Hello,

We run the technical department of a group of rehabilitation hospitals. Our patients with spinal cord injuries train for only a few hours a week, because there are too few machines. We'd like you to design a walking exoskeleton with powered hips and knees, worn with two forearm crutches. We would build 50 a year and look after them in our own workshop with ordinary hand tools.

Wearers weigh up to 80 kg. One frame has to suit the next patient too: hip to knee 380 to 470 mm, knee to ankle 370 to 460 mm, and 320 to 370 mm across the hips. They keep their own shoes on, up to 85 mm wide at the heel. They transfer sideways from a wheelchair, so nobody should have to thread a leg through anything.

Our gait laboratory asks for 64 N m at each hip in walking and 79 N m at each knee in rising from a chair, at joint speeds up to 110 degrees a second. The hip should bend 95 degrees and go back 15. The knee should bend 90 and never pass straight. A helper walks behind and may pull with 400 N on one hand.

If the power fails or someone presses stop, the wearer must not drop. Under the full rising load a knee may give way at no more than 20 degrees a second, and a helper must still be able to move the legs. The wearer can't feel heat, so no housing may pass 43 °C.

Please keep the frame with its battery under 23 kg, and under 650 mm wide at its widest setting, for our doorways. It should walk for two hours on a charge, drawing 100 W on average. Use is indoors and dry. The padding must come off for washing.

We're aiming at a build cost of 20,000 euros a frame, with no more than 10,000 euros of tooling in all.

Regards,
Head of Technical Services

# The design

**Design decisions**

**1. What the frame carries, and what the wearer's bones carry**

The wearer's weight goes mostly through his own legs and the crutches. The frame supplies the joint moments and carries itself.
- Rising puts 79 N m on a knee. With the shank cuff 139 mm below the axis, that is 79 / 0.139 = 568 N, so I take 600 N on a cuff.
- Walking puts 64 N m on a hip. The chest straps, about 0.3 m above it, hold 64 / 0.3 = 213 N.
- If wearer and frame, 100 kg together, tip onto the nose of one sole, 62 mm ahead of the ankle, the ankle's stop takes 100 × 9.81 × 0.062 = 61 N m.

**2. Four joints, one drive**

Hips and knees need similar torque, so one module serves all four. A 70 mm frameless motor sits on the joint axis behind a flat strain wave reducer, 110 mm across and 22 mm thick. An offset motor with a belt would make the joint thinner, but it needs a second housing and a tensioner.

The motor's 0.75 N m gives 0.75 × 160 × 0.65 = 78 N m continuously. At 100 to 1 it would give 49 N m, too little for the hip. Speed at 160 to 1 is 3,500 × 6 / 160 = 131 degrees a second.

The reducer bears 75 N m on average and 123 N m at peak. The driver's limit of 11 A gives 11 / 7.2 × 78 = 119 N m, which stays below that peak up to 67 % efficiency. My 65 % is a guess, so the limit must be set by measured torque.

The reducer's crossed roller bearing carries the leg. A 6707 locates the rotor against the wave generator's thrust, and a 6804 floats on a wave washer, so a joint opens with screws alone.

Two 6 mm dowels in the output run in grooves of the stand as end stops. At 123 N m each takes 123 / (2 × 0.0505) = 1,218 N, or 43 MPa in shear. They stop the knee 1 degree short of straight, and the hip at 95 degrees of flexion. The hip's grooves lie differently on each side, so there is a left and a right upper stand.

**3. Going down slowly without power**

A spring-applied brake on each motor would hold firmly. But the encoder's plugs already reach 33.4 mm of the 35.5 mm under the thigh lid, so a brake would widen every joint. It would also lock the legs against the helper.

Instead, each driver turns its motor into a generator whenever its supply or controller is gone. I estimate 85 N m of braking, and a knee sinking at 13 degrees a second under 79 N m. Both are still to be tested.

**4. A thigh that grows by 120 mm**

Two milled 6061 stands slide on each other and are screwed together in rows at 10 mm. They also house the motors and drivers, so there is no separate thigh beam. The setting runs from 370 to 490 mm.

The longest setting is the worst: its six M5 screws lie within 30 mm of height, though 105 mm apart across. At 123 N m the most loaded one takes 388 N, while 5 kN of preload holds about 750 N by friction.

**5. A light shank**

A second pair of sliding plates would put mass low on the leg, where it has to be swung. Two 12 × 2 steel tubes, 35 mm apart, do the job: 123 N m gives 3,514 N in each, over the 54 mm² left at a pin hole, or 65 MPa.

Each end has three stop positions 10 mm apart, so one rod length covers 40 mm. Rods of 232, 282 and 332 mm cover 350 to 490 mm. Pins in the clamps take the pull. Without the clamps' friction a 4 mm pin presses on the 2 mm wall with 3,514 / 8 = 439 MPa, so the tubes are 42CrMo4.

**6. An ankle with no motor**

Two more drives would add at least 2 × 1.18 = 2.4 kg of motor and reducer at the far end of the legs, most of the mass reserve.

A disc spring presses the foot's plate between two bronze spacers instead. With 1,000 N, a friction coefficient of 0.135, two faces and a mean radius of 15.5 mm, it holds 4.2 N m. A foot with shoe and sole, about 2 kg at 60 mm, needs 1.2 N m.

The plate is 2.5 mm spring steel, slotted so that it also bends 3 degrees sideways. The sole leaves 98 mm between its walls for the shoe.

**7. Getting in from the side**

Each leg hangs on an upright hinge behind the hip and swings out by 90 degrees. The wearer slides in from his chair, and the legs close round him. A rigid waist with removable legs would mean lifting 8 kg legs at every transfer.

The hinge blocks are keyed into slots of the waist beam and depth rails, and reset in steps of 10 mm with six screws. The hip caps stand from 297 to 417 mm apart. There is no latch: the closed straps hold the hinges shut. A strap can peel open, so each hinge needs a spring pin that locks it shut. That is missed: the two blocks overlap hardly anywhere but under the end washers, so a place for the pin, clear of the wearer's back and within the helper's reach, has to be worked out.

The helper gets two bow handles on the beam. At 400 N, each leg of a handle sees 200 × 32 = 6,400 N mm, about 70 MPa at its tapped foot.

**8. Wires past moving joints**

A cable round the outside of the hip would catch on chairs. The leg's wires pass through a tube in the hip's axis instead. Its 12 mm bore lets the power plug through, so a harness is changed whole. No cable crosses the knee, because both drivers are in the thigh.

The battery holds 46.8 V × 5.2 Ah = 243 Wh and slides off its mount. The stop button has two channels: one opens the drive supply, the other releases the drivers into braking.

**9. Fifty a year, hardly any tooling**

The cost aim rules out moulds and castings.
- Waist beam, rails, hinge blocks, hip arms, stands and knee brackets: milled aluminium. 7075 goes where the leg's loads are concentrated, 6061 in the housings. Pockets get corner radii that a cutter leaves.
- Shafts, motor cups and tubes: turned. Running seats on steel are ground.
- Chest plates, cuff arms and cuff plates: cut flat by laser and bent, so each keeps one thickness. The chest plates must be bent soft and hardened afterwards, as 7075-T6 could crack at their inner radius of four thicknesses.
- Lids, covers, battery case and soles: printed in PA12, with 0.4 mm of play at sliding and locating fits.
- Pads, glands and treads: cut from sheet.
- Bought: reducers, motors, bearings, cells, connectors, handles, crutches with a remote, and standard screws.

**Assembly and service**

1. Press in the 6707 bearings, bushes, and the pins of hinges and rod clamps. Bond the reducers' pins into their rings, stators into cups and magnets onto rotors.
2. Build each joint from its stand: rotor, bearing retainer, spacer, reducer, 6804 with its wave washer, output link, angle tube, magnet hub, motor cup, encoder and driver.
3. Join the stands at the wearer's length and close the lids.
4. Clamp rods and ankle, then fit the cuffs. Screw the depth rail with its hinge block, and the chest plate, to each hip arm.
5. Build the waist with its back plate and main board. Hang each leg on its hinge shaft.
6. Close the control box, fit straps and pads, slide on the battery, zero the joints and test the stop.

Hex keys do most of the service. Pads peel off hook-and-loop tape.

**Check against the brief**

- Wearer of 80 kg: the ankle's stop holds 61 N m, as 61 / 0.025 = 2,440 N on 6.3 × 2.5 mm is 155 MPa, and 7075-T6 yields at about 500; the printed soles are to be tested.
- Hand tools: met for screws, harnesses and pads. Pressed bearings would need a press, so a puller and a threaded rod with pressing discs, both turned by a spanner, come with the frames.
- Lengths: met, 370 to 490 mm at the thigh and 350 to 490 mm at the shank, the latter with a change of rods.
- Across the hips: met, 297 to 417 mm between the hip caps and 268 to 388 mm between the waist pads.
- Shoe: met, 98 mm of room.
- Sideways transfer: the way in is clear, with 90 degrees of opening. But the open leg's sole reaches 140 + 92 + 370 + 78 = 680 mm out from the middle, so a place for the wheelchair beside it is still to be found.
- Hip torque, 64 N m: met, with 78 N m continuous from the motor and 75 N m on average from the reducer. But 64 N m is above the 47 N m at which the reducer has its full life, so life is to be calculated from a stride's average torque, then tested: a steady 64 would leave (47 / 64)³ = 40 % of it.
- Knee torque, 79 N m: met for the seconds of rising, within the 119 N m limit. It is just above the continuous rating.
- Speed: met at 48 V, 131 degrees a second. A nearly empty battery's 39 V would give only about 131 × 39 / 48 = 106, so the controller ends the walk at 43 V, with 131 × 43 / 48 = 117, for less running time. Under load the speed falls by more than in proportion, so it is to be measured there.
- Hip range: met, 95 and 17 degrees. Past 90 the motor only follows the wearer's lean, because the cable guard closes on the depth rail. At 110 degrees the gap would be about 6.5 mm and could crush a finger, so the stop grooves end at 95. There, with the pins' play, √(16.3² + 27.6²) - 4 - 3 = 25.1 mm stay between the rounded corners of guard and rail, and a finger needs 25 (ISO 13854). But the screws' clearance lets the rail shift by 0.3 mm and the guard by 0.2, which leaves 24.6: missed. The guard's corners must be cut back by 1 mm.
- Knee range: met, 1 to 100 degrees. The stop pins have 0.2 degrees of play in their grooves, and from grooves that start at straight the knee would pass it by as much. They start 1 degree later, and the clocking pin adds 0.1 of play, so 0.7 degrees are left.
- Helper's 400 N: not shown yet. The handle sees about 70 MPa, but its alloy is open, so its maker must state the yield strength.
- Power loss: to be tested. The knee sinks and doesn't lock. I estimate that 100 N at the ankle moves it at 8 degrees a second. My 85 N m is only 8 % above the load, and below 79 the knee would drop, so the brake's least torque must be worked out first.
- 43 °C: to be tested. Thermistors in windings and drivers make the controller warn and sit the wearer down before 41 °C. The back plate, which cools the chopper's resistor, has a thermal cut-out that opens only at 60 °C, so a thermistor screwed down beside the resistor does the same for the plate. What the resistor's heat still adds in that sit-down, where the motors' energy goes once the cut-out is open, and how long a walk the motors' own heat allows, has to be worked out.
- Mass: met, 20 kg with battery.
- Width: met, 464 mm as drawn and 564 mm with the hinges fully out.
- Two hours: to be tested. The whole charge lasts 243 / 100 = 2.4 h at 100 W, but 200 Wh of it must come before the walk ends at 43 V. The 100 W itself is to be measured.
- Washing: met for the pads. The trunk straps are sewn shut round their bars and stay on.
- Indoors and dry: met, with covered boards; nothing on the frame is sealed against water.
- Cost and tooling: not costed; quotes must be in before release. The common drive, one knee bracket for both sides, and milling, laser cutting and printing without moulds serve them.

One more trade-off: nothing lifts the toes. If the foot is knocked down in the air, friction leaves it there and the toe has less clearance. The wearer could trip, so an elastic strap must lift the foot with more than 4.2 + 1.2 = 5.4 N m. That is missed: where the strap is anchored, how it pulls over the ankle's travel, and what it asks of the knee in standing are to be worked out. The model that follows lacks this strap, the hinge pins and the guard's cut-back corners; all three must be in it before release.

design.py (build123d, millimetres) builds the pieces and their assembly, and ends with product, the parts list, where each made piece names the folder of its shop programs. Its other words: bodies: what moves as one, the first standing still; joins: how the copies of a body hold; joints: a tree, each at 0 in the pose drawn; stops: copies that meet at the end of a range; couples: gears, screws, belts and cables; cables: drawn only; order: each copy with the way it comes from, and how far; show: about six seconds of the product at work; beside: lies by the product; carries: the load of its use; yearly: how many are made in a year; spec: the ratings, loads, sizes and flows of such a product; drives: what moves each axis; tools: tool points with their payload; balances: it walks, flies, swims or balances. Part 1 of 4:

FILE: design.py
"""Walking exoskeleton: a waist frame and two legs, each with a driven hip and knee, worn with two forearm crutches."""

import math
from collections import defaultdict, namedtuple
from contextlib import contextmanager

from build123d import *


# ---- Skeleton and pose. The wearer faces -x; his left leg is on -y.
THIGH, SHANK, ANKLE_HEIGHT = 370, 420, 116  # as set for this wearer; the thigh's rows reach from 370 to 490
PARTING = 194  # middle of the body to the face on which the two thigh stands slide
HINGE_BACK, HINGE_OUT = 92, 140  # waist hinge: behind the hip axis, and from the middle
LEAN = 4  # trunk, forward
POSE = {"L": (30, 8, 3), "R": (4, 1, 1)}  # hip flexion, knee flexion, toes up
HIP_RANGE, KNEE_RANGE, ANKLE_RANGE, HINGE_OPEN = (-17, 95), (1, 100), (-30, 20), 90
SWAY = 3  # the spring plate bends so far each way
HAND = {"L": 1, "R": -1}
WEARER, LIMB_SHARE = 80, {"Thigh": 0.1, "Shank": 0.06}  # kg, and what each cuff lifts of it
WALKING, RISING, CUFF_FORCE, HANDLE_FORCE = 64, 79, 600, 400  # N m at hip and knee; N on a cuff in rising, and of a helper's hand
ANKLE_MOMENT = 61  # N m on the ankle's stop, when wearer and frame stand on the nose of one sole

# ---- Holes
CLEARANCE = {3: 3.4, 4: 4.5, 5: 5.5, 6: 6.6, 8: 9}
PITCH = {3: 0.5, 4: 0.7, 5: 0.8, 6: 1, 8: 1.25}
SINK = 2.24  # head of an ISO 10642 screw, in diameters
LEAD = 0.5  # lead-in of seats and pilots
STEP = 10  # pitch of all adjustment rows
CORNER = 4.2  # inside corners of deep pockets
LIMIT_PIN, STOP_PIN, CLOCK_PIN, ROD_PIN = (6, 16), (6, 16), (4, 10), (4, 10)  # dowel pins, ISO 8734
PIN_PRESS = 0.02  # their holes are reamed so much smaller
PIN_SLIP = 0.02  # in the reducer's hardened ring so much larger: those pins are bonded with retaining compound, and don't strain the raceway

# ---- Waist beam, depth rails, hinges
BAR_H, BAR_T, ROW = 60, 10, 23  # beam, rails and blocks: height, thickness, hole rows from the middle line
BEAM_L, BEAM_UP, BEAM_CORNER = 360, 151, 10
BEAM_ROWS, BEAM_SLOT, BEAM_WINDOW = (60, 170), (55, 166), (100, 22)
BEAM_SCREWS = [(x, y) for x in (-52.5, 52.5) for y in (-15, 15)]
HANDLE_SPAN, HANDLE_D, HANDLE_RISE, HANDLE_AT, HANDLE_TILT = 80, 10, 32, 135, 20.5
RAIL_UP, RAIL_ENDS, RAIL_ROWS, RAIL_SLOT = 90, (-47, 127), (-18, 122), (-24, 118)
BELT_SLOT, BELT_BAR, BELT_CORNER = (10, 53), 4, 7
KEY_W, KEY_H, KEY_SCREWS, SLIDER_W, SLIDER_T = 12, 5.8, (30, 60), 18, 4
SLIDER_PLAY = 0.2  # the slider is tight on the key and loose on the bar, so a block is moved with its six screws alone
KNUCKLE, BLOCK_L, BLOCK_TIP, BLOCK_FLOOR, BLOCK_SCREWS = 30, 70, 8, 7, (20, 40, 60)
BLOCK_POCKET, BLOCK_RECESS, BLOCK_SPOT = (15, 67, 56), (17, 66, 32, 2.5), (9.5, 2.5)
BUSH = (15, 17, 15)  # wrapped bush, ISO 3547, sold oversize for an H7 bore
THRUST = (15.2, 19, 1)
LIMIT_R, LIMIT_AT, LIMIT_GROOVE, LIMIT_DEPTH = 14, 45, 6.4, 6
WASHER_T, SHAFT_PLAY = 6, 0.2
SHAFT_L = 2 * BAR_H + THRUST[2] + SHAFT_PLAY

# ---- Back plate, control box, battery: x across, y up from the hip axis, z rearward from the beam
BACK_W, BACK_T, BACK_TOP, BACK_TOP_W, BACK_SHOULDER, BACK_WINDOW = 180, 4, 250, 96, 115, (72, 14, 142)
BOX_UP, BOX_CORNER, RIM_H, RIM_T, BOX_DEEP, BOX_BEVEL, SHELL = 40, 35, 19, 3, 79, 15, 2.5
BOX_SCREWS, BOX_SEAT = [(x, y) for x in (-82, 82) for y in (14, 64)], 25
PORT, PORT_AT = (18, 10), (-6, 11)
MAIN_BOARD, MAIN_AT = (130, 90), (0, 60, 8)
MAIN_HOLES = [(x, y) for x in (-60, 60) for y in (-40, 40)] + [(-20, 40)]  # the fifth post takes the push of the battery's plug
SOUNDER_AT, SOUND_HOLE, SOUND_CIRCLE, SOUND_DUCT = (-40, 8), 2.5, 8, (12, 20)  # on the main board; a duct leads from it to holes in the cover
FUSES_AT = {"Main": (54, 25), "L": (-46, -18), "R": (48, -18)}  # first pins of the main board's ATO fuse holders
FUSE_PEG = (-1.25, -6.4, 2.4)  # a holder's peg, from that pin
HEAT_PAD, RESISTOR_AT, CUT_OUT_AT = (-60, 30, -14), (0, -30), (-48, -30)  # on the back plate, for the chopper's resistor and its thermal cut-out
RESISTOR, RESISTOR_FEET, RESISTOR_PITCH, RESISTOR_LUG = (49, 14.2, 14.8), (29.6, 2), (39.7, 21.4), 35  # aluminium-housed, 50 W
CUT_OUT_CAP, CUT_OUT_BODY, CUT_OUT_EARS, CUT_OUT_PITCH, CUT_OUT_TABS = (17, 1.5), (15, 11), (32, 8, 0.7), 24, (6, 20)  # bimetal disc type
THERMISTOR_AT, THERMISTOR_LUG, THERMISTOR_BEAD = (-31, -25), (6, 0.8), (2.4, 3.2, 8.5)  # beside the resistor; the bead's thickness, and its ends from the screw
ROCKER_AT = (39, 48)
STOP_AT, STOP_WELL, STOP_PANEL, STOP_FLAT = -5, (70, 27), 2, 7.2
PALM = (90, 7)  # trough for a flat hand; the lands beside it keep a chair's back off the stop button
BATTERY, BATTERY_AT, BATTERY_BEVEL = (180, 108, 92), (0, 145, 17), (25, 8)
MOUNT_W, MOUNT_SPAN, MOUNT_BAR, MOUNT_SCREWS = 85, (10, 105), 8, [(x, y) for x in (-30, 30) for y in (42, 101)]
RUNNER, RUNNER_Z, RUNNER_TOP, PRINT_PLAY = (26, 34, 39), (-8.5, -4.8), 96, 0.4
RUNNER_BAR, RUNNER_LEAD, MOUNT_RIB = 8, (2, 6), (10, -3)
LATCH_W, LATCH_T, LATCH_SPAN, LATCH_BARB, LATCH_PULL = 16, 3.5, (-6, 38), 1.6, (72, 9)
DOCK_AT, DOCK_BODY, DOCK_FLANGE, DOCK_SCREWS, DOCK_PLAY = (32, 48), (16, 8.4), (36, 14, 2), 27, 0.6
CELL_PITCH, CELLS, PACK_UP, PACK_DEEP = 19, (9, 3), 69, 72
BACK_PAD_T, SACRAL_PAD, SACRAL_UP, LUMBAR_PAD = 20, (160, 150), 40, (96, 60)  # the lumbar pad clears the hinge blocks at the narrowest waist

# ---- Drive module, the same in all four joints: z runs from the stand's sliding face toward the output
DRUM, SKIRT, SKIRT_BORE, GAP = 120, 8, 111, 0.5
WEB, WEB_RIM, MOTOR_FLOOR = (-1, 4), 5.5, -3
GEAR_D, GEAR_HUB, GEAR_FACE, GEAR_PITCH = 110, 84, 26, 63.5  # strain wave unit, size 25
HUB_CIRCLE, RING_CIRCLE, GEAR_SCREWS, DOWEL_AT = 76, 102, 12, 15
WAVE_BORE, WAVE_CIRCLE, WAVE_Z = 24, 30, (5, 11)
SEAL_CORD, HUB_SEAL, RING_SEAL = 1, 67, 90
WEB_BEARING, ARM_BEARING = (35, 44, 5), (20, 32, 7)  # 6707, which locates the rotor both ways, and 6804, which floats
WEB_SEAT, ARM_SEAT, JOURNAL = 43.99, 32.025, 0.01  # pressed M6, with C3 clearance in the bearing; sliding H7; the shaft is ground k5
RETAINER_D, RETAINER_T, RETAINER_PLAY = 65.6, 2, 0.2  # it lies on the 6707's outer ring, and the circular spline lies on its rim
ABUTMENT, SPACER_PLAY, DRAW = 37.6, 0.05, 0.1  # shoulder and spacer at the inner ring; the spacer stands proud of the shaft, so that the wave generator clamps it
WAVE_WASHER, WAVE_FITTED = (26.4, 31.6, 0.4), 1.6  # 3 high when free; it loads both bearings with 50 N
WEB_BOSS, WEB_LIP, ARM_BOSS, ARM_BOSS_Z, ARM_LIP = 51.5, 42, 56, 15, 26
STOP_R, STOP_GROOVE, STOP_FLOOR, OVERRUN, CLOCK_PLAY = 50.5, 6.4, 0.5, 2, 0.2
STATOR_D, STACK, WINDING, STATOR_BORE, AIR_GAP, ROTOR_BORE, STATOR_Z = 70, 10, 5, 51, 0.6, 40, 7
LEAD_R, LEAD_AT, HALL_AT = 30, (250, 270, 290), 80
LEAD_SLOT, LEAD_SLOTS = 7, [(LEAD_AT[0], LEAD_AT[-1]), (HALL_AT - 10, HALL_AT + 10)]  # the phases and the Hall cable pass with their plugs on
CUP_FLANGE, CUP_D, CUP_TOP, CUP_WALL, CUP_MOUTH, CUP_CIRCLE = 97, 78, 27.5, 3, 42, 90
CUP_ANGLES = (0, 60, 120, 180, 230, 310)  # uneven, so that the cup goes on one way only
TUBE_D, TUBE_BORE, TUBE_FLANGE, TUBE_SEAT, TUBE_CIRCLE, TUBE_FLAT = 16, 12, 47, 25, 39, 7.6  # an XT30, 11.5 across its corners, passes the bore
MAGNET_Z, JOINT_MAGNET, SENSOR_R = (-27, -24), (18, 28), 16.2  # the sensor beside the ring has 138 mT radial and 42 tangential
MAGNET_HUB_D, MAGNET_HUB_Z, MAGNET_HUB_LIP, SET_SCREW, SET_SCREW_Z = 24, -18, 14, (3, 4), -21.3  # the lip stands back from the wires
ENCODER_D, ENCODER_FLATS, ENCODER_BORE, ENCODER_HOLES = 58, 50, 13, [(-25, 0), (25, 0)]
CAP_D, CAP_T, CAP_R, CAP_AT = 112, 3, 49, 75
RATIO = 160

# ---- Thigh
WALL, TRAY_DEEP, TRAY_SPAN, LOWER_DEEP, LOWER_TOP = 3, 30, 203, 29, 250
LEDGE, LEDGE_X, BAY_FLOOR, BAY_START, RECESS, ROW_X = 11, 45, 7.5, 62, 5, 52.5
EAR_T, EAR_W, EAR_SCREWS, LOWER_EAR = 10, 15, (243, 263), 257
TRAY_ROWS, LOWER_ROWS, TRAY_RECESS, LOWER_RECESS = (113, 233), (77, 247), (92, 240), (80, 240)
ROW_THREAD = (8.2, 1.5)  # the lower stand's rows: thread, and pitches of core hole beyond it; the ledge stays shut under the drill's point
BAY_HOLE, TRAY_BAY_HOLES, LOWER_BAY_HOLES, LOWER_SLOT = 2.5, [(-20, -130)], [(22, 132), (-19, 130), (-19, 155), (-49.5, 82), (49.5, 82)], (40, 5.4, 245, 3)
NOTCH = [(60, 72), (37, 60), (37, 0)]
TRAY_KEY, WIRE_HOLE, WIRE_SLOT = (13, 18), (24, 13, 20, -75), (60, 14)
LID_T, LID_EDGE, LID_BOSS, LID_SCREWS = 8, 7, 22, [(s * x, -y) for x, y in ((43, 31), (52, 99), (33.5, 243)) for s in (-1, 1)]
COVER_T, BULGE_D, BULGE_H, NECK = 3, 98, 5, (48, 79)
COVER_SCREWS = [(s * x, y) for x, y in ((52, 241), (52, 92), (38, -38)) for s in (-1, 1)]
COVER_HOLE = 3.6  # ISO 273 coarse, as the long cover is printed
GUARD_W, GUARD_SPAN, GUARD_DEEP, GUARD_T, GUARD_WINDOW, GUARD_FLANGE = 70, (62, 88, 169), 41, 8, (45, 55), (1.5, 4)
GUARD_STEP = (112, 5)  # from there down its plate is so thin
GUARD_SCREWS, GUARD_INSERT = [(-29, -69), (-6, -69)], (3, 5)
BOARD_T, DRIVER, DRIVER_AT, DRIVER_HOLES = 1.6, (84, 110), 155, [(x, y) for x in (-37, 37) for y in (-40, 40)]

# ---- Hip arm, chest plate
ARM_TOP, TAB_W, TAB_UP, TAB_Z, TAB_BLEND = 32.5, 60, 160, (14, 29), 75
ARM_SCREWS = [(x, y) for x in (-20, 0, 20) for y in (-15, 15)]
CHANNEL_AT, CHANNEL_W, CHANNEL_Z = 165, 14, 28
CHEST_FOOT, CHEST_T, CHEST_TOP_W, ARCH = 120.5, 5, 40, (20, 21)
CHEST_SCREWS = [(-20, 10), (20, 10), (0, 30)]
EXTENSION, EXTENSION_T, EXTENSION_ROW, EXTENSION_HOLES = (-83, 48), 6, 12.5, (-68, -48, -28, -8, 12, 32)
CHEST_SLOT, CHEST_SLOT_X, CHEST_SLOTS, CHEST_GROOVE = (6, 57), 23, (-50, 15), (14, 2)

# ---- Shank and ankle
ROD_D, ROD_BORE, ROD_X, ROD_Z, ROD_BLOCK = 12, 8, 17.5, -21, 10  # ROD_BLOCK: the blocks' faces from the rods' plane
KNEE_TOP, KNEE_FOOT, SLOPE_START, SLOPE_END, KNEE_BLEND = 30.5, 125, 56, -7, 60
SOCKET_W, SOCKET_NECK, KNEE_POCKET = 55, (31.5, 50), (48, 66, 122)
KNEE_CLAMP, KNEE_STOPS, ANKLE_CLAMP, ANKLE_STOPS = -110, (-70, -80, -90), 76, (36, 46, 56)
CLAMP_PLATE, CLAMP_X, CLAMP_GAP, STOP_BAR, STOP_Z, POCKET_PLAY, ROD_PLAY = (43, 22), 7.5, 2, 6, (-5, 2), 0.5, 0.1
ROD_L = SHANK + KNEE_STOPS[1] - ANKLE_STOPS[1] - 2 * STOP_BAR
ROD_SET = [ROD_L + 5 * STEP * k for k in (-1, 0, 1)]  # each frame comes with all three, for shanks of 350 to 390, 400 to 440 and 450 to 490
ANKLE_TOP, ANKLE_WAIST, EAR_D, ANKLE_EAR, ANKLE_CLEAR, ANKLE_EDGE, CHEEK = 90, 61, 44, 2, 45, 3, 16
PIVOT_D, PIVOT_SEAT, SPACER_D, SPACER_T = 20, 2, 42, 2
SPACER_KEY, KEY_PLAY, CAP_SPIGOT = 28, 0.05, 0.8  # a spacer's tongue between the block's cheeks; the cap's spigot guides the disc spring
SHIM_T = 0.6  # six leaves between ring and cap; one is peeled off for each 0.1 that the spacers wear
FLEX_HEAD, TONGUE, SPIGOT = 42, (12, 29), (7, 2.2)
FLEX_W, FLEX_T, FLEX_L, FLEX_SLOT, FLEX_SCREWS = 50, 2.5, 110, (15, 37, 87), [(x, -98) for x in (-17.5, 0, 17.5)]
DISC, DISC_FITTED, DISC_FREE, ANKLE_CAP_T = (20.4, 40, 1), 1.4, 2.3, 4.1  # disc spring, DIN 2093 C 40: 1000 N as fitted, for 4.2 N m of friction
DISC_Z = -FLEX_T - SPACER_T

# ---- Sole: x rearward, y inward from the spring plate, z up from the floor
TREAD_T, SOLE_FLOOR, SOLE_TOE, SOLE_H, SOLE_W, SOLE_WALL, SOLE_FRONT = 4, 12, 6.5, 64, 108, 5, 84
SOLE_AT, TOE_OUT, SOLE_SLOPE, SOLE_NOSE, FLOOR_END = (22, 71), 5, 30, 12, 28
HEEL_WINDOW, HEEL_PAD, HEEL_RIBS = (13, 19, 44), (60, 77, -5), (6, 9, 5, 66)
SOLE_BOSS, FOOT_SLOT, FOOT_BAR = (56, 19, 29), (55, 5), 6.5
TREAD = (-36, 50, 120)
SOLE_BAR, BAR_PROUD, BAR_UP = (46, 12, 15), 3, ANKLE_HEIGHT + FLEX_SCREWS[0][1]
BAR_SCREWS = [(-9, 10.5), (9, 10.5)]  # from below, under the tread

# ---- Cuffs and straps
CUFF_T, CUFF_PLATE_T, CUFF_H, CUFF_FLAT, CUFF_R, WING, WING_AT, WING_SLOT = 6, 4, 60, 28, 32, 14, 35, (3, 7.5, 52)
CUFF_SCREWS, CUFF_BEND = (-17.5, 0, 17.5, 35), 23
BASE, BASE_T, BASE_SCREWS = (88, 30), 9, [(-35, 92), (35, 92)]
CLAMP_L, CLAMP_OUTER, CLAMP_INNER, CLAMP_SPLIT = 54, 10, 15, 0.5
Cuff = namedtuple("Cuff", "up face back middle width nose pad side")
THIGH_CUFF = Cuff(up=115, face=-41, back=81, middle=-112, width=30, nose=32, pad=(75, 160), side=30)
SHANK_CUFF = Cuff(up=-139, face=-36, back=74, middle=-101, width=24, nose=29, pad=(-195, -95), side=16)
WEBBING, WEBBING_T, PAD_T, TAIL, CUFF_SIDE = 50, 1.5, 8, 14, 54  # the webbing has a pile of loops on both faces
HOOK_PATCH, HOOK_T = (52, 46), 3  # hook tape, with the pile that it stands in
LAP = WEBBING_T + HOOK_T  # an end that lies back on its strap
TAPES, TAPE_T = {"Cuff": (26, 16), "Pad": (16, 46)}, WEBBING_T  # low hook tape mated with its loop tape, on which every pad peels off for washing
CUFF_TAPES, SACRAL_TAPES, LUMBAR_TAPES = (-17, 17), (55, 40), 20  # those of a cuff leave its screws free
CHEST_FRONT, CHEST_BACK, WAIST_FRONT, TRUNK_R, CHEST_PAD, WAIST_PAD, CLOSURE = 110, 100, 135, 70, (-110, 40), 58, (125, 50)
INSTEP, INSTEP_R, INSTEP_LAP = 62, 38, (60, 8)

# ---- Crutches: z up the shaft from the floor
CRUTCH_GRIP, CRUTCH_TUBE, CRUTCH_LEG, CRUTCH_TIP, CRUTCH_COLLAR, FOREARM, FOREARM_AT = 960, 24, 19, 90, (180, 250), 215, 11
CRUTCH_STANCE = {"L": ((224, -790), (149, -345)), "R": ((-588, 480), (-262, 290))}  # tip and grip, seen from above

# ---- Plugs on the boards: width, socket length, height; then each board's sockets (kind, x, y of the mouth, the way it faces)
# Power is the male XT30 and takes the supply in; Outlet is the female one and gives it out. Phase is an MR30, Battery an XT60, Chopper a JST VH, the others are JST GH
PLUGS = {"Power": (10.2, 13, 5.2), "Outlet": (10.2, 7.5, 5.2), "Phase": (12, 13, 5.2), "Battery": (15.5, 16, 8.1), "Chopper": (7.9, 10.9, 8.5),
         "Switch": (8.2, 4.2, 4.3), "Bus": (9.5, 4.2, 4.3), "Hall": (10.7, 4.2, 4.3), "Sensor": (15.7, 4.2, 4.3)}
UPRIGHT = ("Battery", "Chopper")  # these stand on the board, the others lie at its edge
POLES_AT = {"Power": (-2.5, 2.5), "Outlet": (2.5, -2.5), "Phase": (-3.5, 0, 3.5), "Battery": (3.6, -3.6), "Chopper": (-1.98, 1.98)}  # plus first, as the plugs are marked
POLE_HOLES, BOARD_HOLE = {"Power": 1.9, "Outlet": 1.9, "Phase": 1.9, "Battery": 4.5, "Chopper": 1.7}, 3.2
PLUG_GRIP, OUTLET_NOSE = {"Power": 7, "Outlet": 13, "Phase": 7, "Battery": 8, "Chopper": 5.6, "Switch": 3, "Bus": 3, "Hall": 3, "Sensor": 3}, 6.5
DRIVER_SOCKETS = {"J1": ("Power", -25, -55, 180), "J2": ("Bus", -10, -54, 180), "J3": ("Outlet", 6, -55, 180), "J4": ("Bus", 22, -54, 180), "J5": ("Phase", -8, 55, 0), "J6": ("Sensor", 15, 54, 0)}
ENCODER_SOCKETS = {"J1": ("Sensor", 13, -16, 180), "J2": ("Hall", 5, 16, 0)}
MAIN_SOCKETS = {"J1": ("Battery", -4, 36, 0), "J2": ("Outlet", -45, -45, 180), "J3": ("Bus", -29, -44, 180), "J4": ("Outlet", 45, -45, 180), "J5": ("Bus", 29, -44, 180),
                "J6": ("Switch", 0, -44, 180), "J7": ("Switch", -45, 44, 0), "J8": ("Chopper", -57, -27, 0)}

# ---- A leg's three wires, and the rubber that grips them
WIRE_D, WIRE_PITCH, CHANNEL_PITCH, SLEEVE_D = (2.4, 2.4, 3), 3.9, 3, 11  # +48 V and 0 V, 1.5 mm2; the bus, five cores
BATTERY_WIRE, CHOPPER_WIRE = 4.5, 1.8  # 4 and 0.75 mm2
SERVICE_LOOP = [(106, 11), (156, 61), (210, 7)]  # its corners, out from the middle and rearward from the beam
GLAND_T, GLAND_SQUEEZE, GLAND_SLIT, COMB_R = 4, 0.2, 0.5, 52

CUT = Mode.SUBTRACT


# ================================================================ Features

def sin(a):
    return math.sin(math.radians(a))


def cos(a):
    return math.cos(math.radians(a))


def polar(r, angles):
    return [(r * cos(a), r * sin(a)) for a in angles]


def circle_of(d, count, first=0):
    return polar(d / 2, [first + k * 360 / count for k in range(count)])


def row(first, last):
    return range(first, last + 1, STEP)


def frame(origin, x, y):
    return Location(Plane(origin, Vector(x), Vector(x).cross(Vector(y))))


def above(z, points):
    """Places on a face that looks up."""
    return [Pos(x, y, z) for x, y in points]


def below(z, points):
    """Places on a face that looks down."""
    return [Pos(x, y, z) * Rot(180, 0, 0) for x, y in points]


@contextmanager
def prism(start, end, mode=Mode.ADD, plane=Plane.XY):
    """A sketch, extruded between two heights."""
    with BuildSketch(plane.offset(start)) as sketch:
        yield sketch
    extrude(sketch.sketch, amount=end - start, dir=plane.z_dir, mode=mode)


def panel(x0, x1, y0, y1, radius=0, mode=Mode.ADD):
    with Locations(((x0 + x1) / 2, (y0 + y1) / 2)):
        size = abs(x1 - x0), abs(y1 - y0)
        if radius == "round":
            SlotOverall(max(size), min(size), rotation=90 * (size[1] > size[0]), mode=mode)
        elif radius:
            RectangleRounded(*size, radius, mode=mode)
        else:
            Rectangle(*size, mode=mode)


def discs(points, d, mode=Mode.ADD):
    with Locations(*points):
        Circle(d / 2, mode=mode)


def outline(points, mode=Mode.ADD):
    area = sum(a[0] * b[1] - a[1] * b[0] for a, b in zip(points, [*points[1:], points[0]]))
    Polygon(*(points if area > 0 else points[::-1]), align=None, mode=mode)


def both_sides(points):
    return [*points, *[(-x, y) for x, y in reversed(points)]]


def round_corners(points, radius):
    fillet([vertices().sort_by_distance(p)[0] for p in points], radius)


def ease(radius):
    """Rounds all outer corners of a sketch, as a cutter leaves a pocket; a negative radius rounds the inner ones."""
    offset(amount=-radius)
    offset(amount=radius)


def turned(profile):
    """A solid of revolution about z from (radius, z) corners."""
    return Solid.revolve(Face(Wire.make_polygon([(r, 0, z) for r, z in profile])), 360, Axis.Z)


def ring(bore, d, z0, z1, edge=0.0):
    outer = [(d / 2 - edge, z0), (d / 2, z0 + edge), (d / 2, z1 - edge), (d / 2 - edge, z1)] if edge else [(d / 2, z0), (d / 2, z1)]
    return [(bore / 2, z0), *outer, (bore / 2, z1)]


def holes(places, *wall):
    with Locations(*places):
        add(turned([(0, wall[0][1]), *wall, (0, wall[-1][1])]), mode=CUT)


def drill(places, d, depth, lead=0.0):
    holes(places, *([(d / 2 + lead, 0), (d / 2, -lead)] if lead else [(d / 2, 0)]), (d / 2, -depth))


def pin_hole(pin):
    return round(pin[0] - PIN_PRESS, 2)


def tap(places, m, depth, beyond=2):
    """A blind thread, with the core hole so many pitches beyond it."""
    core = (m - PITCH[m]) / 2
    holes(places, (m / 2, 0), (m / 2, -depth), (core, -depth), (core, -depth - beyond * PITCH[m]))


def countersink(places, m, depth, d=None):
    d = d or CLEARANCE[m]
    holes(places, (SINK * m / 2, 0), (d / 2, (d - SINK * m) / 2), (d / 2, -depth))


def counterbore(places, m, depth, d, head):
    holes(places, (d / 2, 0), (d / 2, -head), (CLEARANCE[m] / 2, -head), (CLEARANCE[m] / 2, -depth))


def arc_slot(radius, first, last, width, mode=Mode.ADD):
    SlotArc(Edge.make_circle(radius, start_angle=first, end_angle=last), width, mode=mode)


def lathe_piece(profile):
    with BuildPart() as piece:
        with BuildSketch(Plane.XZ):
            outline(profile)
        revolve(axis=Axis.Z)
    return piece.part


# A strip of even thickness, bent in the xy plane. Its path lists straights and (radius, angle) bends of the middle line.
Strip = namedtuple("Strip", "path t width start heading")


def stations(strip):
    """The place at each joint of a strip's path: x along it, y to its left."""
    places = [Pos(*strip.start) * Rot(0, 0, strip.heading)]
    for part in strip.path:
        if isinstance(part, tuple):
            reach = math.copysign(*part)
            places.append(places[-1] * Pos(0, reach) * Rot(0, 0, part[1]) * Pos(0, -reach))
        else:
            places.append(places[-1] * Pos(part, 0))
    return places


def symmetric(half, t, width, y):
    """The strip that runs both ways from (0, y)."""
    end = stations(Strip(half, t, width, (0, y), 0))[-1].position
    turn = sum(part[1] for part in half if isinstance(part, tuple))
    return Strip([*half[:0:-1], 2 * half[0], *half[1:]], t, width, (-end.X, end.Y), -turn)


def bend(strip):
    places, edges = stations(strip), []
    for side in (strip.t / 2, -strip.t / 2):
        for part, a, b in zip(strip.path, places, places[1:]):
            ends = (a * Pos(0, side)).position, (b * Pos(0, side)).position
            if isinstance(part, tuple):
                reach = math.copysign(*part)
                edges.append(Edge.make_three_point_arc(ends[0], (a * Pos(0, reach) * Rot(0, 0, part[1] / 2) * Pos(0, side - reach)).position, ends[1]))
            else:
                edges.append(Edge.make_line(*ends))
    edges += [Edge.make_line((end * Pos(0, strip.t / 2)).position, (end * Pos(0, -strip.t / 2)).position) for end in (places[0], places[-1])]
    extrude(Face(Wire.combine(edges)[0]), amount=strip.width / 2, both=True)


def strip_piece(strip):
    with BuildPart() as piece:
        bend(strip)
    return piece.part


def left_face(strip, station, along, across=0.0):
    """A place on the strip's left face, with z out of that face and x along the path."""
    return stations(strip)[station] * Pos(along, strip.t / 2, across) * Rot(-90, 0, 0)


def mirrored(part, about=Plane.YZ):
    with BuildPart() as twin:
        add(part.mirror(about))
    return twin.part


# ================================================================ Waist

HANDLE_FEET = [(s * (HANDLE_AT + k * HANDLE_SPAN / 2 * cos(HANDLE_TILT)), k * HANDLE_SPAN / 2 * sin(HANDLE_TILT)) for s in (-1, 1) for k in (-1, 1)]


def key_slot(first, last, face, way):
    """The slot for a hinge block's key, with the wider bed of its slider on one face."""
    with prism(0, BAR_T, CUT):
        panel(first, last, -KEY_W / 2, KEY_W / 2, "round")
    rim = (SLIDER_W - KEY_W) / 2
    with prism(face, face + way * (BAR_T - KEY_H + SLIDER_PLAY), CUT):
        panel(min(first, last) - rim, max(first, last) + rim, -SLIDER_W / 2, SLIDER_W / 2, "round")


def make_waist_beam():
    """z = 0 is the front face."""
    with BuildPart() as beam:
        with prism(0, BAR_T):
            RectangleRounded(BEAM_L, BAR_H, BEAM_CORNER)
            SlotOverall(*BEAM_WINDOW, mode=CUT)
        for s in (-1, 1):
            key_slot(s * BEAM_SLOT[0], s * BEAM_SLOT[1], BAR_T, -1)
        drill(above(BAR_T, [(s * x, y) for s in (-1, 1) for x in row(*BEAM_ROWS) for y in (-ROW, ROW)] + BEAM_SCREWS), 5, BAR_T)
        countersink(below(0, HANDLE_FEET), 5, BAR_T)
    return beam.part


def make_depth_rail():
    """x rearward from the hip axis; z = 0 is the inner face."""
    with BuildPart() as rail:
        with prism(0, BAR_T):
            panel(*RAIL_ENDS, -BAR_H / 2, BAR_H / 2, 3)
        with prism(0, BAR_T, CUT):
            front, rear, half = RAIL_ENDS[0] + BELT_BAR, RAIL_ENDS[0] + BELT_BAR + BELT_SLOT[0], BELT_SLOT[1] / 2
            panel(front, rear, -half, half)
            round_corners([(front, -half), (front, half)], 2.2)
            round_corners([(rear, -half), (rear, half)], BELT_CORNER)
        key_slot(*RAIL_SLOT, BAR_T, -1)
        drill(above(BAR_T, [(x, y) for x in row(*RAIL_ROWS) for y in (-ROW, ROW)]), 5, BAR_T)
        drill(above(BAR_T, ARM_SCREWS), 6, BAR_T)
    return rail.part


def block_face(y, points, way):
    """Places on a hinge block's back (way 1) or front (way -1): along the arm, and up from its middle."""
    return [Pos(u, y, v - BAR_H / 2) * Rot(-90 * way, 0, 0) for u, v in points]


BLOCK_HOLES = [(u, v) for u in BLOCK_SCREWS for v in (-ROW, ROW)]
KEY_HOLES = [(u, 0) for u in KEY_SCREWS]


def make_hinge_block_left():
    """x along the arm, y toward the back that lies on beam or rail; z = 0 faces the other block."""
    r, middle = KNUCKLE / 2, -BAR_H / 2
    tip = (BLOCK_L, r - BLOCK_TIP)
    touch = polar(r, [math.degrees(math.atan2(tip[1], tip[0]) - math.acos(r / math.hypot(*tip)))])[0]
    with BuildPart() as block:
        with prism(-BAR_H, 0):
            Circle(r)
            outline([(0, 0), touch, tip, (BLOCK_L, r), (0, r)])
        with prism(-r, -r - KEY_H, plane=Plane.XZ):
            panel(KEY_SCREWS[0] - KEY_W / 2, KEY_SCREWS[1] + KEY_W / 2, middle - KEY_W / 2 + 0.05, middle + KEY_W / 2 - 0.05, "round")
        with prism(BLOCK_FLOOR - r, r, CUT, Plane.XZ):
            panel(*BLOCK_POCKET[:2], middle - BLOCK_POCKET[2] / 2, middle + BLOCK_POCKET[2] / 2, CORNER)
        with prism(BLOCK_FLOOR - BLOCK_RECESS[3] - r, 0, CUT, Plane.XZ):
            panel(*BLOCK_RECESS[:2], middle - BLOCK_RECESS[2] / 2, middle + BLOCK_RECESS[2] / 2, CORNER)
        counterbore(block_face(r - BLOCK_FLOOR, BLOCK_HOLES, -1), 5, BLOCK_FLOOR, *BLOCK_SPOT)
        drill(block_face(r + KEY_H, KEY_HOLES, 1), 5, KEY_H + BLOCK_FLOOR)
        drill([Pos(), *below(-BAR_H, [(0, 0)])], BUSH[1], BAR_H / 2, 0.3)
        drill(above(0, polar(LIMIT_R, [LIMIT_AT])), pin_hole(LIMIT_PIN), LIMIT_PIN[1] - LIMIT_DEPTH + 1)
        slack = math.degrees((LIMIT_GROOVE - LIMIT_PIN[0]) / 2 / LIMIT_R)
        with prism(0, -LIMIT_DEPTH, CUT):  # the other block's pin runs in this rebate
            arc_slot(LIMIT_R, 270 - LIMIT_AT - HINGE_OPEN + slack, 270 - LIMIT_AT - slack, LIMIT_GROOVE)
    return block.part


def make_hinge_block_right():
    return mirrored(make_hinge_block_left(), Plane.XZ)


SLIDER_HOLES = [(s * (KEY_SCREWS[1] - KEY_SCREWS[0]) / 2, 0) for s in (-1, 1)]


def make_slider():
    with BuildPart() as slider:
        with prism(-SLIDER_T, 0):
            SlotCenterToCenter(KEY_SCREWS[1] - KEY_SCREWS[0], SLIDER_W - 0.4)
        countersink(above(0, SLIDER_HOLES), 5, SLIDER_T)
    return slider.part


SHAFT_D, SHAFT_THREAD = BUSH[0] - 0.04, 16
HINGE_SHAFT = ring(0, SHAFT_D, 0, SHAFT_L, 0.8)


def make_hinge_shaft():
    with BuildPart() as shaft:
        add(turned(HINGE_SHAFT))
        tap([Pos(0, 0, SHAFT_L), *below(0, [(0, 0)])], 8, SHAFT_THREAD)
    return shaft.part


def washer_profile(d, t, m, edge):
    """A cap washer for a countersunk screw."""
    return [(CLEARANCE[m] / 2, 0), (d / 2, 0), (d / 2, t - edge), (d / 2 - edge, t), (SINK * m / 2, t), (CLEARANCE[m] / 2, t - (SINK * m - CLEARANCE[m]) / 2)]


END_WASHER = washer_profile(KNUCKLE - 0.4, WASHER_T, 8, 2.5)
THRUST_WASHER = ring(*THRUST[:2], 0, THRUST[2])


def make_end_washer():
    return lathe_piece(END_WASHER)


def make_thrust_washer():
    return lathe_piece(THRUST_WASHER)


def box_outline(inset):
    with Locations((0, BOX_UP)):
        RectangleRounded(BACK_W - 2 * inset, BACK_W - 2 * inset, BOX_CORNER - inset)


MAIN_POSTS = [(x + MAIN_AT[0], y + MAIN_AT[1]) for x, y in MAIN_HOLES]
MOUNT_HOLES = [(x, y + BATTERY_AT[1]) for x, y in MOUNT_SCREWS]
BACK_HOLES = [(x, y + BEAM_UP) for x, y in BEAM_SCREWS]
RESISTOR_HOLES, CUT_OUT_HOLES = [(s * RESISTOR_PITCH[0] / 2, s * RESISTOR_PITCH[1] / 2) for s in (-1, 1)], [(0, s * CUT_OUT_PITCH / 2) for s in (-1, 1)]
HEAT_HOLES = [(x + at[0], y + at[1]) for at, points in ((RESISTOR_AT, RESISTOR_HOLES), (CUT_OUT_AT, CUT_OUT_HOLES)) for x, y in points] + [THERMISTOR_AT]


def make_back_plate():
    """Takes the reaction of walking; its rear is the tray of the control box, and the heat sink of the chopper's resistor."""
    with BuildPart() as plate:
        with prism(0, BACK_T):
            bottom = BOX_UP - BACK_W / 2
            outline(both_sides([(BACK_W / 2, bottom), (BACK_W / 2, BACK_SHOULDER), (BACK_TOP_W / 2, BACK_TOP)]))
            round_corners(both_sides([(BACK_W / 2, bottom), (BACK_W / 2, BACK_SHOULDER)]), BOX_CORNER)
            round_corners(both_sides([(BACK_TOP_W / 2, BACK_TOP)]), 20)
            with Locations((0, BACK_WINDOW[2])):
                SlotOverall(*BACK_WINDOW[:2], mode=CUT)
        with prism(BACK_T, RIM_H):
            box_outline(0)
        with prism(MAIN_AT[2], RIM_H, CUT):
            box_outline(RIM_T)
            discs(BOX_SCREWS, 11, CUT)
            ease(CORNER)
        with prism(RIM_T, MAIN_AT[2], CUT):
            box_outline(RIM_T)
            discs(BOX_SCREWS, 11, CUT)
            panel(*HEAT_PAD, -BACK_W, CORNER, CUT)
            ease(CORNER)
        with prism(RIM_T, MAIN_AT[2]):
            discs(MAIN_POSTS, 8)
        with prism(-BACK_W / 2, BACK_W / 2, CUT, Plane.YZ):  # cable ports
            with Locations(PORT_AT):
                SlotOverall(*PORT)
        tap(above(RIM_H, BOX_SCREWS), 4, 11)
        tap(above(MAIN_AT[2], MAIN_POSTS + HEAT_HOLES), 3, 5.2)
        drill(above(BACK_T, BACK_HOLES), CLEARANCE[5], BACK_T)
        drill(above(BACK_T, MOUNT_HOLES), 3, BACK_T)
    return plate.part


DOCK_HOLES = [(s * DOCK_SCREWS / 2, 0) for s in (-1, 1)]
TAPPING_PILOT = 2.3
BOX_DOCK = frame((DOCK_AT[0], BOX_UP + BACK_W / 2, DOCK_AT[1]), (1, 0, 0), (0, 0, -1))
CASE_DOCK = frame((DOCK_AT[0], 0, DOCK_AT[1] - BATTERY_AT[2]), (1, 0, 0), (0, 0, 1))


def dock_seat(place):
    """A thick pad in the wall, with the window and screw holes for one half of the battery connector."""
    with prism(-1, -8, plane=Plane(place)):
        Rectangle(*DOCK_FLANGE[:2])
    with prism(0, -8, CUT, Plane(place)):
        Rectangle(DOCK_BODY[0] + 2 * PRINT_PLAY, DOCK_BODY[1] + 2 * PRINT_PLAY)
        discs(DOCK_HOLES, TAPPING_PILOT)


def palm_trough(wall):
    with prism(BOX_DEEP - PALM[1] - wall, BOX_DEEP, CUT):
        panel(-PALM[0] / 2 - wall, PALM[0] / 2 + wall, -BACK_W, STOP_AT + PALM[0] / 2 + wall, "round")


def make_box_cover():
    well_floor = BOX_DEEP - STOP_WELL[1]
    with BuildPart() as room:
        with prism(RIM_H - 3, BOX_DEEP - SHELL):
            box_outline(SHELL)
        chamfer(room.edges().group_by(Axis.Z)[-1], BOX_BEVEL - SHELL * 0.6)
        with prism(0, BOX_DEEP, CUT):
            discs(BOX_SCREWS, 12)
        with prism(well_floor - STOP_PANEL, BOX_DEEP, CUT):
            discs([(0, STOP_AT)], STOP_WELL[0] + 2 * SHELL)
        palm_trough(SHELL)
    with BuildPart() as cover:
        with prism(RIM_H, BOX_DEEP):
            box_outline(0)
        chamfer(cover.edges().group_by(Axis.Z)[-1], BOX_BEVEL)
        add(room.part, mode=CUT)
        with prism(RIM_H, RIM_H + 2):  # lips that locate it in the rim
            for s in (-1, 1):
                panel(-15, 15, BOX_UP + s * (BACK_W / 2 - 1), BOX_UP + s * (BACK_W / 2 - RIM_T - 2.3))
        with prism(RIM_H - 3, RIM_H):
            for s in (-1, 1):
                panel(-15, 15, BOX_UP + s * (BACK_W / 2 - RIM_T - PRINT_PLAY), BOX_UP + s * (BACK_W / 2 - RIM_T - 2.3))
        counterbore(above(BOX_DEEP, BOX_SCREWS), 4, BOX_DEEP - RIM_H, 8, BOX_DEEP - BOX_SEAT)
        palm_trough(0)
        drill([Pos(0, STOP_AT, BOX_DEEP)], *STOP_WELL)
        with prism(well_floor - STOP_PANEL, well_floor, CUT):  # the flat keeps the button from turning
            discs([(0, STOP_AT)], STOP_THREAD[0] + 0.2)
            panel(STOP_FLAT + 0.1, BACK_W, -BACK_W, BACK_W, mode=CUT)
        sounder = Plane(origin=(SOUNDER_AT[0] + MAIN_AT[0], SOUNDER_AT[1] + MAIN_AT[1], 0))
        with prism(SOUND_DUCT[1], BOX_DEEP - SHELL, plane=sounder):
            Circle(SOUND_DUCT[0] / 2 + 1.5)
            Circle(SOUND_DUCT[0] / 2, mode=CUT)
        with prism(BOX_DEEP - SHELL, BOX_DEEP, CUT, sounder):
            discs([(0, 0), *circle_of(SOUND_CIRCLE, 6)], SOUND_HOLE)
        with prism(-BACK_W / 2, -BACK_W / 2 + SHELL, CUT, Plane.YZ):
            discs([ROCKER_AT], 20)
        dock_seat(BOX_DOCK)
    return cover.part


def battery_outline(inset):
    """Seen from the side: up, rearward."""
    _, h, d = BATTERY
    run, rise = BATTERY_BEVEL
    outline([(0, 0), (h, 0), (h, d - rise), (h - run, d), (run, d), (0, d - rise)])
    round_corners([(h, 0)], 10)
    round_corners([(0, 0)], 7)
    round_corners([(h, d - rise), (0, d - rise)], 12)
    round_corners([(h - run, d), (run, d)], 30)
    if inset:
        offset(amount=-inset)


def make_battery_case():
    half, pack = BATTERY[0] / 2, CELLS[1] * CELL_PITCH / 2 + PRINT_PLAY
    with BuildPart() as case:
        with prism(-half, half - SHELL, plane=Plane.YZ):
            battery_outline(0)
        fillet(case.edges().group_by(Axis.X)[0], 1.5)
        with prism(-half + SHELL, half, CUT, Plane.YZ):
            battery_outline(SHELL)
        with prism(-half + 1, half - 8, plane=Plane.YZ):  # ribs that guide the pack
            for s in (-1, 1):
                panel(PACK_UP + s * pack, PACK_UP + s * (pack + 2), 1, 12)
                panel(PACK_UP + s * 15 - 1, PACK_UP + s * 15 + 1, SHELL + PACK_DEEP + PRINT_PLAY, BATTERY[2] - 2)
        foot, (taper, run) = MOUNT_SPAN[0] + MOUNT_BAR, RUNNER_LEAD
        for depths, edge in (((RUNNER_Z[1], 0), RUNNER[1]), (RUNNER_Z, RUNNER[2])):  # runners, with tapered feet
            with prism(*depths):
                for s in (-1, 1):
                    outline([(s * x, y) for x, y in ((RUNNER[0], foot), (edge - taper, foot), (edge, foot + run), (edge, RUNNER_TOP), (RUNNER[0], RUNNER_TOP))])
        with prism(-RUNNER[2], RUNNER[2], CUT, Plane.YZ):
            outline([(foot, RUNNER_Z[0]), (foot + run, RUNNER_Z[0]), (foot, RUNNER_Z[0] + taper)])
        with prism(RUNNER_Z[0], 0):  # upside down, this bar meets the mount's rib at once
            panel(-RUNNER[0], RUNNER[0], RUNNER_TOP - RUNNER_BAR, RUNNER_TOP)
        with prism(-1, 8, CUT):
            panel(-LATCH_W / 2 - 1, LATCH_W / 2 + 1, -1, LATCH_SPAN[1])
        with prism(-LATCH_W / 2, LATCH_W / 2, plane=Plane.YZ):  # the latch springs under the mount; a finger draws it back by the lip of its tab
            catch = MOUNT_SPAN[0] - PRINT_PLAY
            panel(LATCH_SPAN[0], LATCH_SPAN[1] + 1, 0, LATCH_T)
            panel(LATCH_SPAN[0], LATCH_SPAN[0] + SHELL, 0, LATCH_PULL[0])
            panel(LATCH_SPAN[0] - LATCH_PULL[1], LATCH_SPAN[0], LATCH_PULL[0] - SHELL, LATCH_PULL[0])
            outline([(catch - 6, 0), (catch - 1, -PRINT_PLAY - LATCH_BARB), (catch, -PRINT_PLAY - LATCH_BARB), (catch, 0)])
        dock_seat(CASE_DOCK)
    return case.part


def make_battery_lid():
    half = BATTERY[0] / 2
    with BuildPart() as lid:
        with prism(half - SHELL, half, plane=Plane.YZ):
            battery_outline(0)
        fillet(lid.edges().group_by(Axis.X)[-1], 1.5)
        with prism(half - SHELL - 1.5, half - SHELL, plane=Plane.YZ):
            battery_outline(SHELL + PRINT_PLAY)
    return lid.part


def make_battery_mount():
    back, floor, lip = BACK_T - BATTERY_AT[2], RUNNER_Z[0] - PRINT_PLAY, RUNNER_Z[1] + PRINT_PLAY
    foot, mouth, (flare, run) = MOUNT_SPAN[0] + MOUNT_BAR, MOUNT_SPAN[1], RUNNER_LEAD
    with BuildPart() as mount:
        with prism(back, -PRINT_PLAY):
            panel(-MOUNT_W / 2, MOUNT_W / 2, *MOUNT_SPAN, 2)
        for depths, edge in (((floor, lip), RUNNER[2] + PRINT_PLAY), ((lip, 0), RUNNER[1] + PRINT_PLAY)):  # the T-slot, with a flared mouth
            with prism(*depths, CUT):
                outline(both_sides([(edge, foot), (edge, mouth - run), (edge + flare / 2, mouth)]))
        with prism(-RUNNER[2] - PRINT_PLAY, RUNNER[2] + PRINT_PLAY, CUT, Plane.YZ):
            outline([(mouth - run, lip), (mouth, lip), (mouth, lip + flare)])
        with prism(floor, MOUNT_RIB[1]):
            panel(-MOUNT_RIB[0] / 2, MOUNT_RIB[0] / 2, foot, RUNNER_TOP - RUNNER_BAR - PRINT_PLAY)
        with prism(back + 2, back + 3, CUT):  # a groove down each side
            for s in (-1, 1):
                panel(s * (MOUNT_W / 2 - 0.6), s * MOUNT_W, *MOUNT_SPAN)
        countersink(above(floor, MOUNT_SCREWS), 3, 5)
    return mount.part


def back_pad(size, corner):
    """Cloth-faced foam between the frame and the wearer's back."""
    with BuildPart() as pad:
        with prism(-BACK_PAD_T, 0):
            RectangleRounded(*size, corner)
    return pad.part


def make_sacral_pad():
    return back_pad(SACRAL_PAD, BOX_CORNER)


def make_lumbar_pad():
    return back_pad(LUMBAR_PAD, BEAM_CORNER)


# ================================================================ Drive module

HUB_HOLES = circle_of(HUB_CIRCLE, GEAR_SCREWS, 15)
RING_HOLES = circle_of(RING_CIRCLE, GEAR_SCREWS)
CUP_HOLES = polar(CUP_CIRCLE / 2, CUP_ANGLES)
WAVE_HOLES = circle_of(WAVE_CIRCLE, 4, 45)
TUBE_HOLES = circle_of(TUBE_CIRCLE, 4, 45)
CAP_HOLES = circle_of(2 * CAP_R, 2, CAP_AT)
RETAINER_Z = WEB[1] - RETAINER_T
WEB_BEARING_Z, ARM_BEARING_TOP, SHAFT_FACE = RETAINER_Z - WEB_BEARING[2], ARM_BOSS_Z + ARM_BEARING[2], WAVE_Z[0] - DRAW
HIP_PIN, KNEE_PIN = 136.5, 225  # where the clocking pin and one stop pin stand in the left hip arm and in the knee bracket; the arm's ring screws go with them, and clear the wires' channel


def drive_seat(first, last, way):
    """What both stands have round the axis: skirt, reducer pilot, the seats of retainer and bearing, motor pilot, and two grooves for the stop pins, one between the two angles.
    way: the driver's side, in y."""
    with prism(0, SKIRT):
        Circle(DRUM / 2)
    with prism(MOTOR_FLOOR, WEB[0], CUT):
        Circle(CUP_FLANGE / 2)
    with prism(WEB_BEARING_Z - 1, WEB[0]):
        Circle(WEB_BOSS / 2)
    drill([Pos(0, 0, SKIRT)], SKIRT_BORE, SKIRT - WEB_RIM)
    drill([Pos(0, 0, WEB_RIM)], GEAR_HUB, WEB_RIM - WEB[1], LEAD)
    drill([Pos(0, 0, WEB[1])], RETAINER_D + 2 * RETAINER_PLAY, RETAINER_T + DRAW)
    drill([Pos(0, 0, RETAINER_Z - DRAW)], WEB_SEAT, WEB_BEARING[2] - DRAW, LEAD)
    drill([Pos()], WEB_LIP, 10)
    countersink(below(WEB[0], HUB_HOLES), 4, WEB[1] - WEB[0])
    drill(above(WEB_RIM, [(x, -way * y) for x, y in CUP_HOLES]), 3, WEB_RIM - WEB[0])
    with prism(STOP_FLOOR, WEB_RIM, CUT):
        for turn in (0, 180):
            arc_slot(STOP_R, first + turn, last + turn, STOP_GROOVE)


def output_seat(top, cap_holes, pin_at):
    """What hip arm and knee bracket have round the axis: the reducer's pilot, screws and clocking pin, the bearing boss, the angle tube's seat."""
    drill(below(SKIRT + GAP, [(0, 0)]), GEAR_D, GEAR_FACE - SKIRT - GAP, LEAD)
    with prism(ARM_BOSS_Z, GEAR_FACE):
        Circle(ARM_BOSS / 2)
    drill(below(ARM_BOSS_Z, [(0, 0)]), ARM_SEAT, ARM_BEARING[2] + WAVE_FITTED, LEAD)
    drill([Pos(0, 0, top)], ARM_LIP, top)
    drill([Pos(0, 0, top)], TUBE_FLANGE, top - TUBE_SEAT, LEAD)
    tap(above(TUBE_SEAT, TUBE_HOLES), 3, 6.5)  # blind: the reducer's grease lies behind
    countersink(above(top, circle_of(RING_CIRCLE, GEAR_SCREWS, pin_at - DOWEL_AT)), 4, top - GEAR_FACE)
    drill(above(top, polar(STOP_R, [pin_at])), CLOCK_PIN[0] + CLOCK_PLAY, top - GEAR_FACE)
    drill(above(top, cap_holes), 3, top - GEAR_FACE)


def bay_rooms(inside, deep, way, bosses):
    """A stand's hollow, in steps: down to the ledges, to the floor under the driver, and to the floor round the motor."""
    lugs = [(x, way * DRIVER_AT + y) for x, y in DRIVER_HOLES]
    with prism(-deep, -LEDGE, CUT):
        inside()
        bosses()
        ease(CORNER)
    for floor, far in ((BAY_FLOOR, LOWER_TOP), (-MOTOR_FLOOR, BAY_START)):
        with prism(-LEDGE, -floor, CUT):
            inside()
            bosses()
            panel(-DRUM, DRUM, way * far, way * 400, mode=CUT)
            for s in (-1, 1):
                panel(s * LEDGE_X, s * DRUM, way * 40, way * 400, mode=CUT)
            for x, y in lugs:
                panel(x - math.copysign(4, x), x + math.copysign(20, x), y - 4, y + 4, "round", CUT)
            ease(CORNER)
    drill(below(-LEDGE, lugs), 3, LEDGE)


def tray_outline(inset=0.0):
    panel(inset - DRUM / 2, DRUM / 2 - inset, inset - TRAY_SPAN - DRUM / 2, DRUM / 2 - inset, "round")

def upper_stand(first, last):
    """Holds the hip drive and its board. y up from the hip axis, z inward. A stop pin runs between the two angles."""
    with BuildPart() as stand:
        with prism(-TRAY_DEEP, 0):
            tray_outline()
        with prism(-EAR_T, 0):
            tray_outline()
            for s in (-1, 1):
                panel(s * (DRUM / 2 - EAR_W), s * DRUM / 2, -TRAY_SPAN, -EAR_SCREWS[1])
                discs([(s * ROW_X, -EAR_SCREWS[1])], EAR_W)
            round_corners(both_sides([(DRUM / 2 - EAR_W, -EAR_SCREWS[0])]), 8)
        with prism(-TRAY_DEEP, -LID_BOSS, CUT):
            tray_outline(WALL)
        bay_rooms(lambda: tray_outline(WALL), LID_BOSS, -1, lambda: discs(LID_SCREWS, 8.6, CUT))
        with prism(0, -RECESS, CUT):
            panel(-LEDGE_X, LEDGE_X, -TRAY_RECESS[0], -TRAY_RECESS[1], 10)
        drive_seat(first, last, -1)
        with prism(-TRAY_DEEP, TRAY_KEY[1] - TRAY_DEEP, CUT):  # the lid's tongue sits here
            panel(-TRAY_KEY[0] / 2, TRAY_KEY[0] / 2, DRUM / 2 - WALL - 2, DRUM)
        with prism(-LEDGE, 0, CUT):
            with Locations(WIRE_HOLE[2:]):
                SlotOverall(*WIRE_HOLE[:2])
        counterbore(below(-EAR_T, [(s * ROW_X, -y) for s in (-1, 1) for y in EAR_SCREWS]), 5, EAR_T, 10, 5)
        tap(above(0, [(s * ROW_X, -y) for s in (-1, 1) for y in row(*TRAY_ROWS)]), 5, 7)
        tap(below(-LID_BOSS, LID_SCREWS), 3, 9)
        drill(above(0, GUARD_SCREWS), CLEARANCE[3], BAY_FLOOR)
        drill(above(0, TRAY_BAY_HOLES), BAY_HOLE, BAY_FLOOR)
    return stand.part


def make_upper_stand_left():
    """No overrun in flexion: a finger keeps its room between cable guard and depth rail."""
    return upper_stand(HIP_PIN - HIP_RANGE[1], HIP_PIN - HIP_RANGE[0] + OVERRUN)


def make_upper_stand_right():
    """Only the stop grooves differ from the left one's."""
    return upper_stand(180 - HIP_PIN + HIP_RANGE[0] - OVERRUN, 180 - HIP_PIN + HIP_RANGE[1])


def lower_outline(inset=0.0):
    Circle(DRUM / 2)
    outline([(-DRUM / 2, 0), (-DRUM / 2, LOWER_TOP), (DRUM / 2, LOWER_TOP), *NOTCH])
    round_corners([NOTCH[1], (NOTCH[1][0], DRUM * 0.4)], 10)
    round_corners([NOTCH[0], *both_sides([(DRUM / 2, LOWER_TOP)])], 7.5)
    if inset:
        offset(amount=-inset)


def lower_bosses():
    discs(COVER_SCREWS[4:], 8, CUT)
    for (x, y), (inner, _) in zip(COVER_SCREWS[2:4], BASE_SCREWS):
        panel(inner - math.copysign(6, x), 2 * x, y - 6, y + 6, "round", CUT)
    for x, y in COVER_SCREWS[:2]:
        panel(x - math.copysign(4.5, x), 2 * x, y - 4.5, y + 20, 4, CUT)


def lower_stand(pin_at):
    """Holds the knee drive and its board. x rearward, y up from the knee axis, z outward. pin_at: where a stop pin stands when the knee is straight."""
    with BuildPart() as stand:
        with prism(-LOWER_DEEP, 0):
            lower_outline()
        with prism(-EAR_T, 0):
            panel(-DRUM / 2, DRUM / 2, LOWER_TOP - 12, LOWER_TOP)
            for s in (-1, 1):
                panel(s * (DRUM / 2 - EAR_W), s * DRUM / 2, LOWER_TOP, LOWER_EAR)
                discs([(s * ROW_X, LOWER_EAR)], EAR_W)
            round_corners(both_sides([(DRUM / 2 - EAR_W, LOWER_TOP)]), CORNER)
        bay_rooms(lambda: lower_outline(WALL), LOWER_DEEP, 1, lower_bosses)
        with prism(-LOWER_DEEP - COVER_T, -LOWER_DEEP):  # posts through the cover, for the cuff
            discs(BASE_SCREWS, 10)
        with prism(0, -RECESS, CUT):
            panel(-LEDGE_X, LEDGE_X, *LOWER_RECESS, 5.2)
        with prism(0, -LOWER_SLOT[3], CUT):
            with Locations((0, LOWER_SLOT[2])):
                SlotOverall(*LOWER_SLOT[:2])
        drill(above(0, LOWER_BAY_HOLES), BAY_HOLE, LEDGE)
        drive_seat(pin_at + KNEE_RANGE[0], pin_at + KNEE_RANGE[1] + OVERRUN, 1)  # the knee can't go past straight
        with prism(-LOWER_DEEP, -WIRE_SLOT[1], CUT):  # way in for the wires
            panel(-WIRE_SLOT[0] / 2, WIRE_SLOT[0] / 2, LOWER_TOP - WALL - 1, LOWER_TOP + 1)
        tap(above(0, [(s * ROW_X, y) for s in (-1, 1) for y in row(*LOWER_ROWS)]), 5, *ROW_THREAD)
        drill(above(0, both_sides([(ROW_X, LOWER_EAR)])), CLEARANCE[5], EAR_T)
        tap(below(-LOWER_DEEP, COVER_SCREWS), 3, 8)
        tap(below(-LOWER_DEEP - COVER_T, BASE_SCREWS), 5, 12.5)
    return stand.part


def make_lower_stand_left():
    return lower_stand(KNEE_PIN)


def make_lower_stand_right():
    """The knee bracket is the same on both sides, so its pins aren't mirrored."""
    return mirrored(lower_stand(180 - KNEE_PIN))


def make_hip_arm_left():
    """x forward, y up from the hip axis, z inward."""
    with BuildPart() as arm:
        with prism(SKIRT + GAP, ARM_TOP):
            Circle(DRUM / 2)
        with prism(*TAB_Z):
            Circle(DRUM / 2)
            panel(-TAB_W / 2, TAB_W / 2, 0, TAB_UP, "round")
            round_corners(both_sides([(TAB_W / 2, DRUM / 2 * cos(30))]), TAB_BLEND)
        output_seat(ARM_TOP, CAP_HOLES, HIP_PIN)
        with prism(CHANNEL_Z, ARM_TOP, CUT, Plane.XY.rotated((0, 0, CHANNEL_AT))):  # the leg's wires come in under the cap
            panel(0, DRUM, -CHANNEL_W / 2, CHANNEL_W / 2)
        counterbore(below(TAB_Z[0], [(x, y + RAIL_UP) for x, y in ARM_SCREWS]), 6, TAB_Z[1] - TAB_Z[0], 11, 7)
        tap(above(TAB_Z[1], [(x, y + CHEST_FOOT) for x, y in CHEST_SCREWS]), 5, 11.5)
    return arm.part


def make_hip_arm_right():
    return mirrored(make_hip_arm_left())


def socket_depth(end, stops):
    return abs(end - stops[0]) - STOP_BAR + 1


def rod_seats(plane_z, end, way, clamp, stops):
    """Two rod sockets from a block's end face, the bed of the clamp plate, and the window in which the rod stop is set."""
    half = CLAMP_PLATE[0] / 2 + POCKET_PLAY
    r, depth = ROD_D / 2, socket_depth(end, stops)
    holes([Pos(s * ROD_X, end, plane_z) * Rot(-90 * way, 0, 0) for s in (-1, 1)], (r + LEAD, 0), (r, -LEAD), (r, -depth), (0.1, -depth - (r - 0.1) * sin(20) / cos(20)))
    with prism(plane_z - ROD_BLOCK, plane_z - CLAMP_GAP / 2, CUT):
        panel(-half, half, clamp - CLAMP_PLATE[1] / 2 - ROD_PLAY, clamp + CLAMP_PLATE[1] / 2 + ROD_PLAY, 3.2)
    with prism(plane_z - ROD_BLOCK, plane_z + STOP_Z[1], CUT):
        panel(-half, half, stops[0] - way * (STOP_BAR + POCKET_PLAY), stops[-1] + way * (STOP_BAR + POCKET_PLAY), 3.2)
    counterbore(above(plane_z + ROD_BLOCK, both_sides([(CLAMP_X, clamp)])), 5, ROD_BLOCK + CLAMP_GAP, 10, 5)
    drill(above(plane_z + ROD_BLOCK, [(0, y) for y in stops]), 4, ROD_BLOCK)
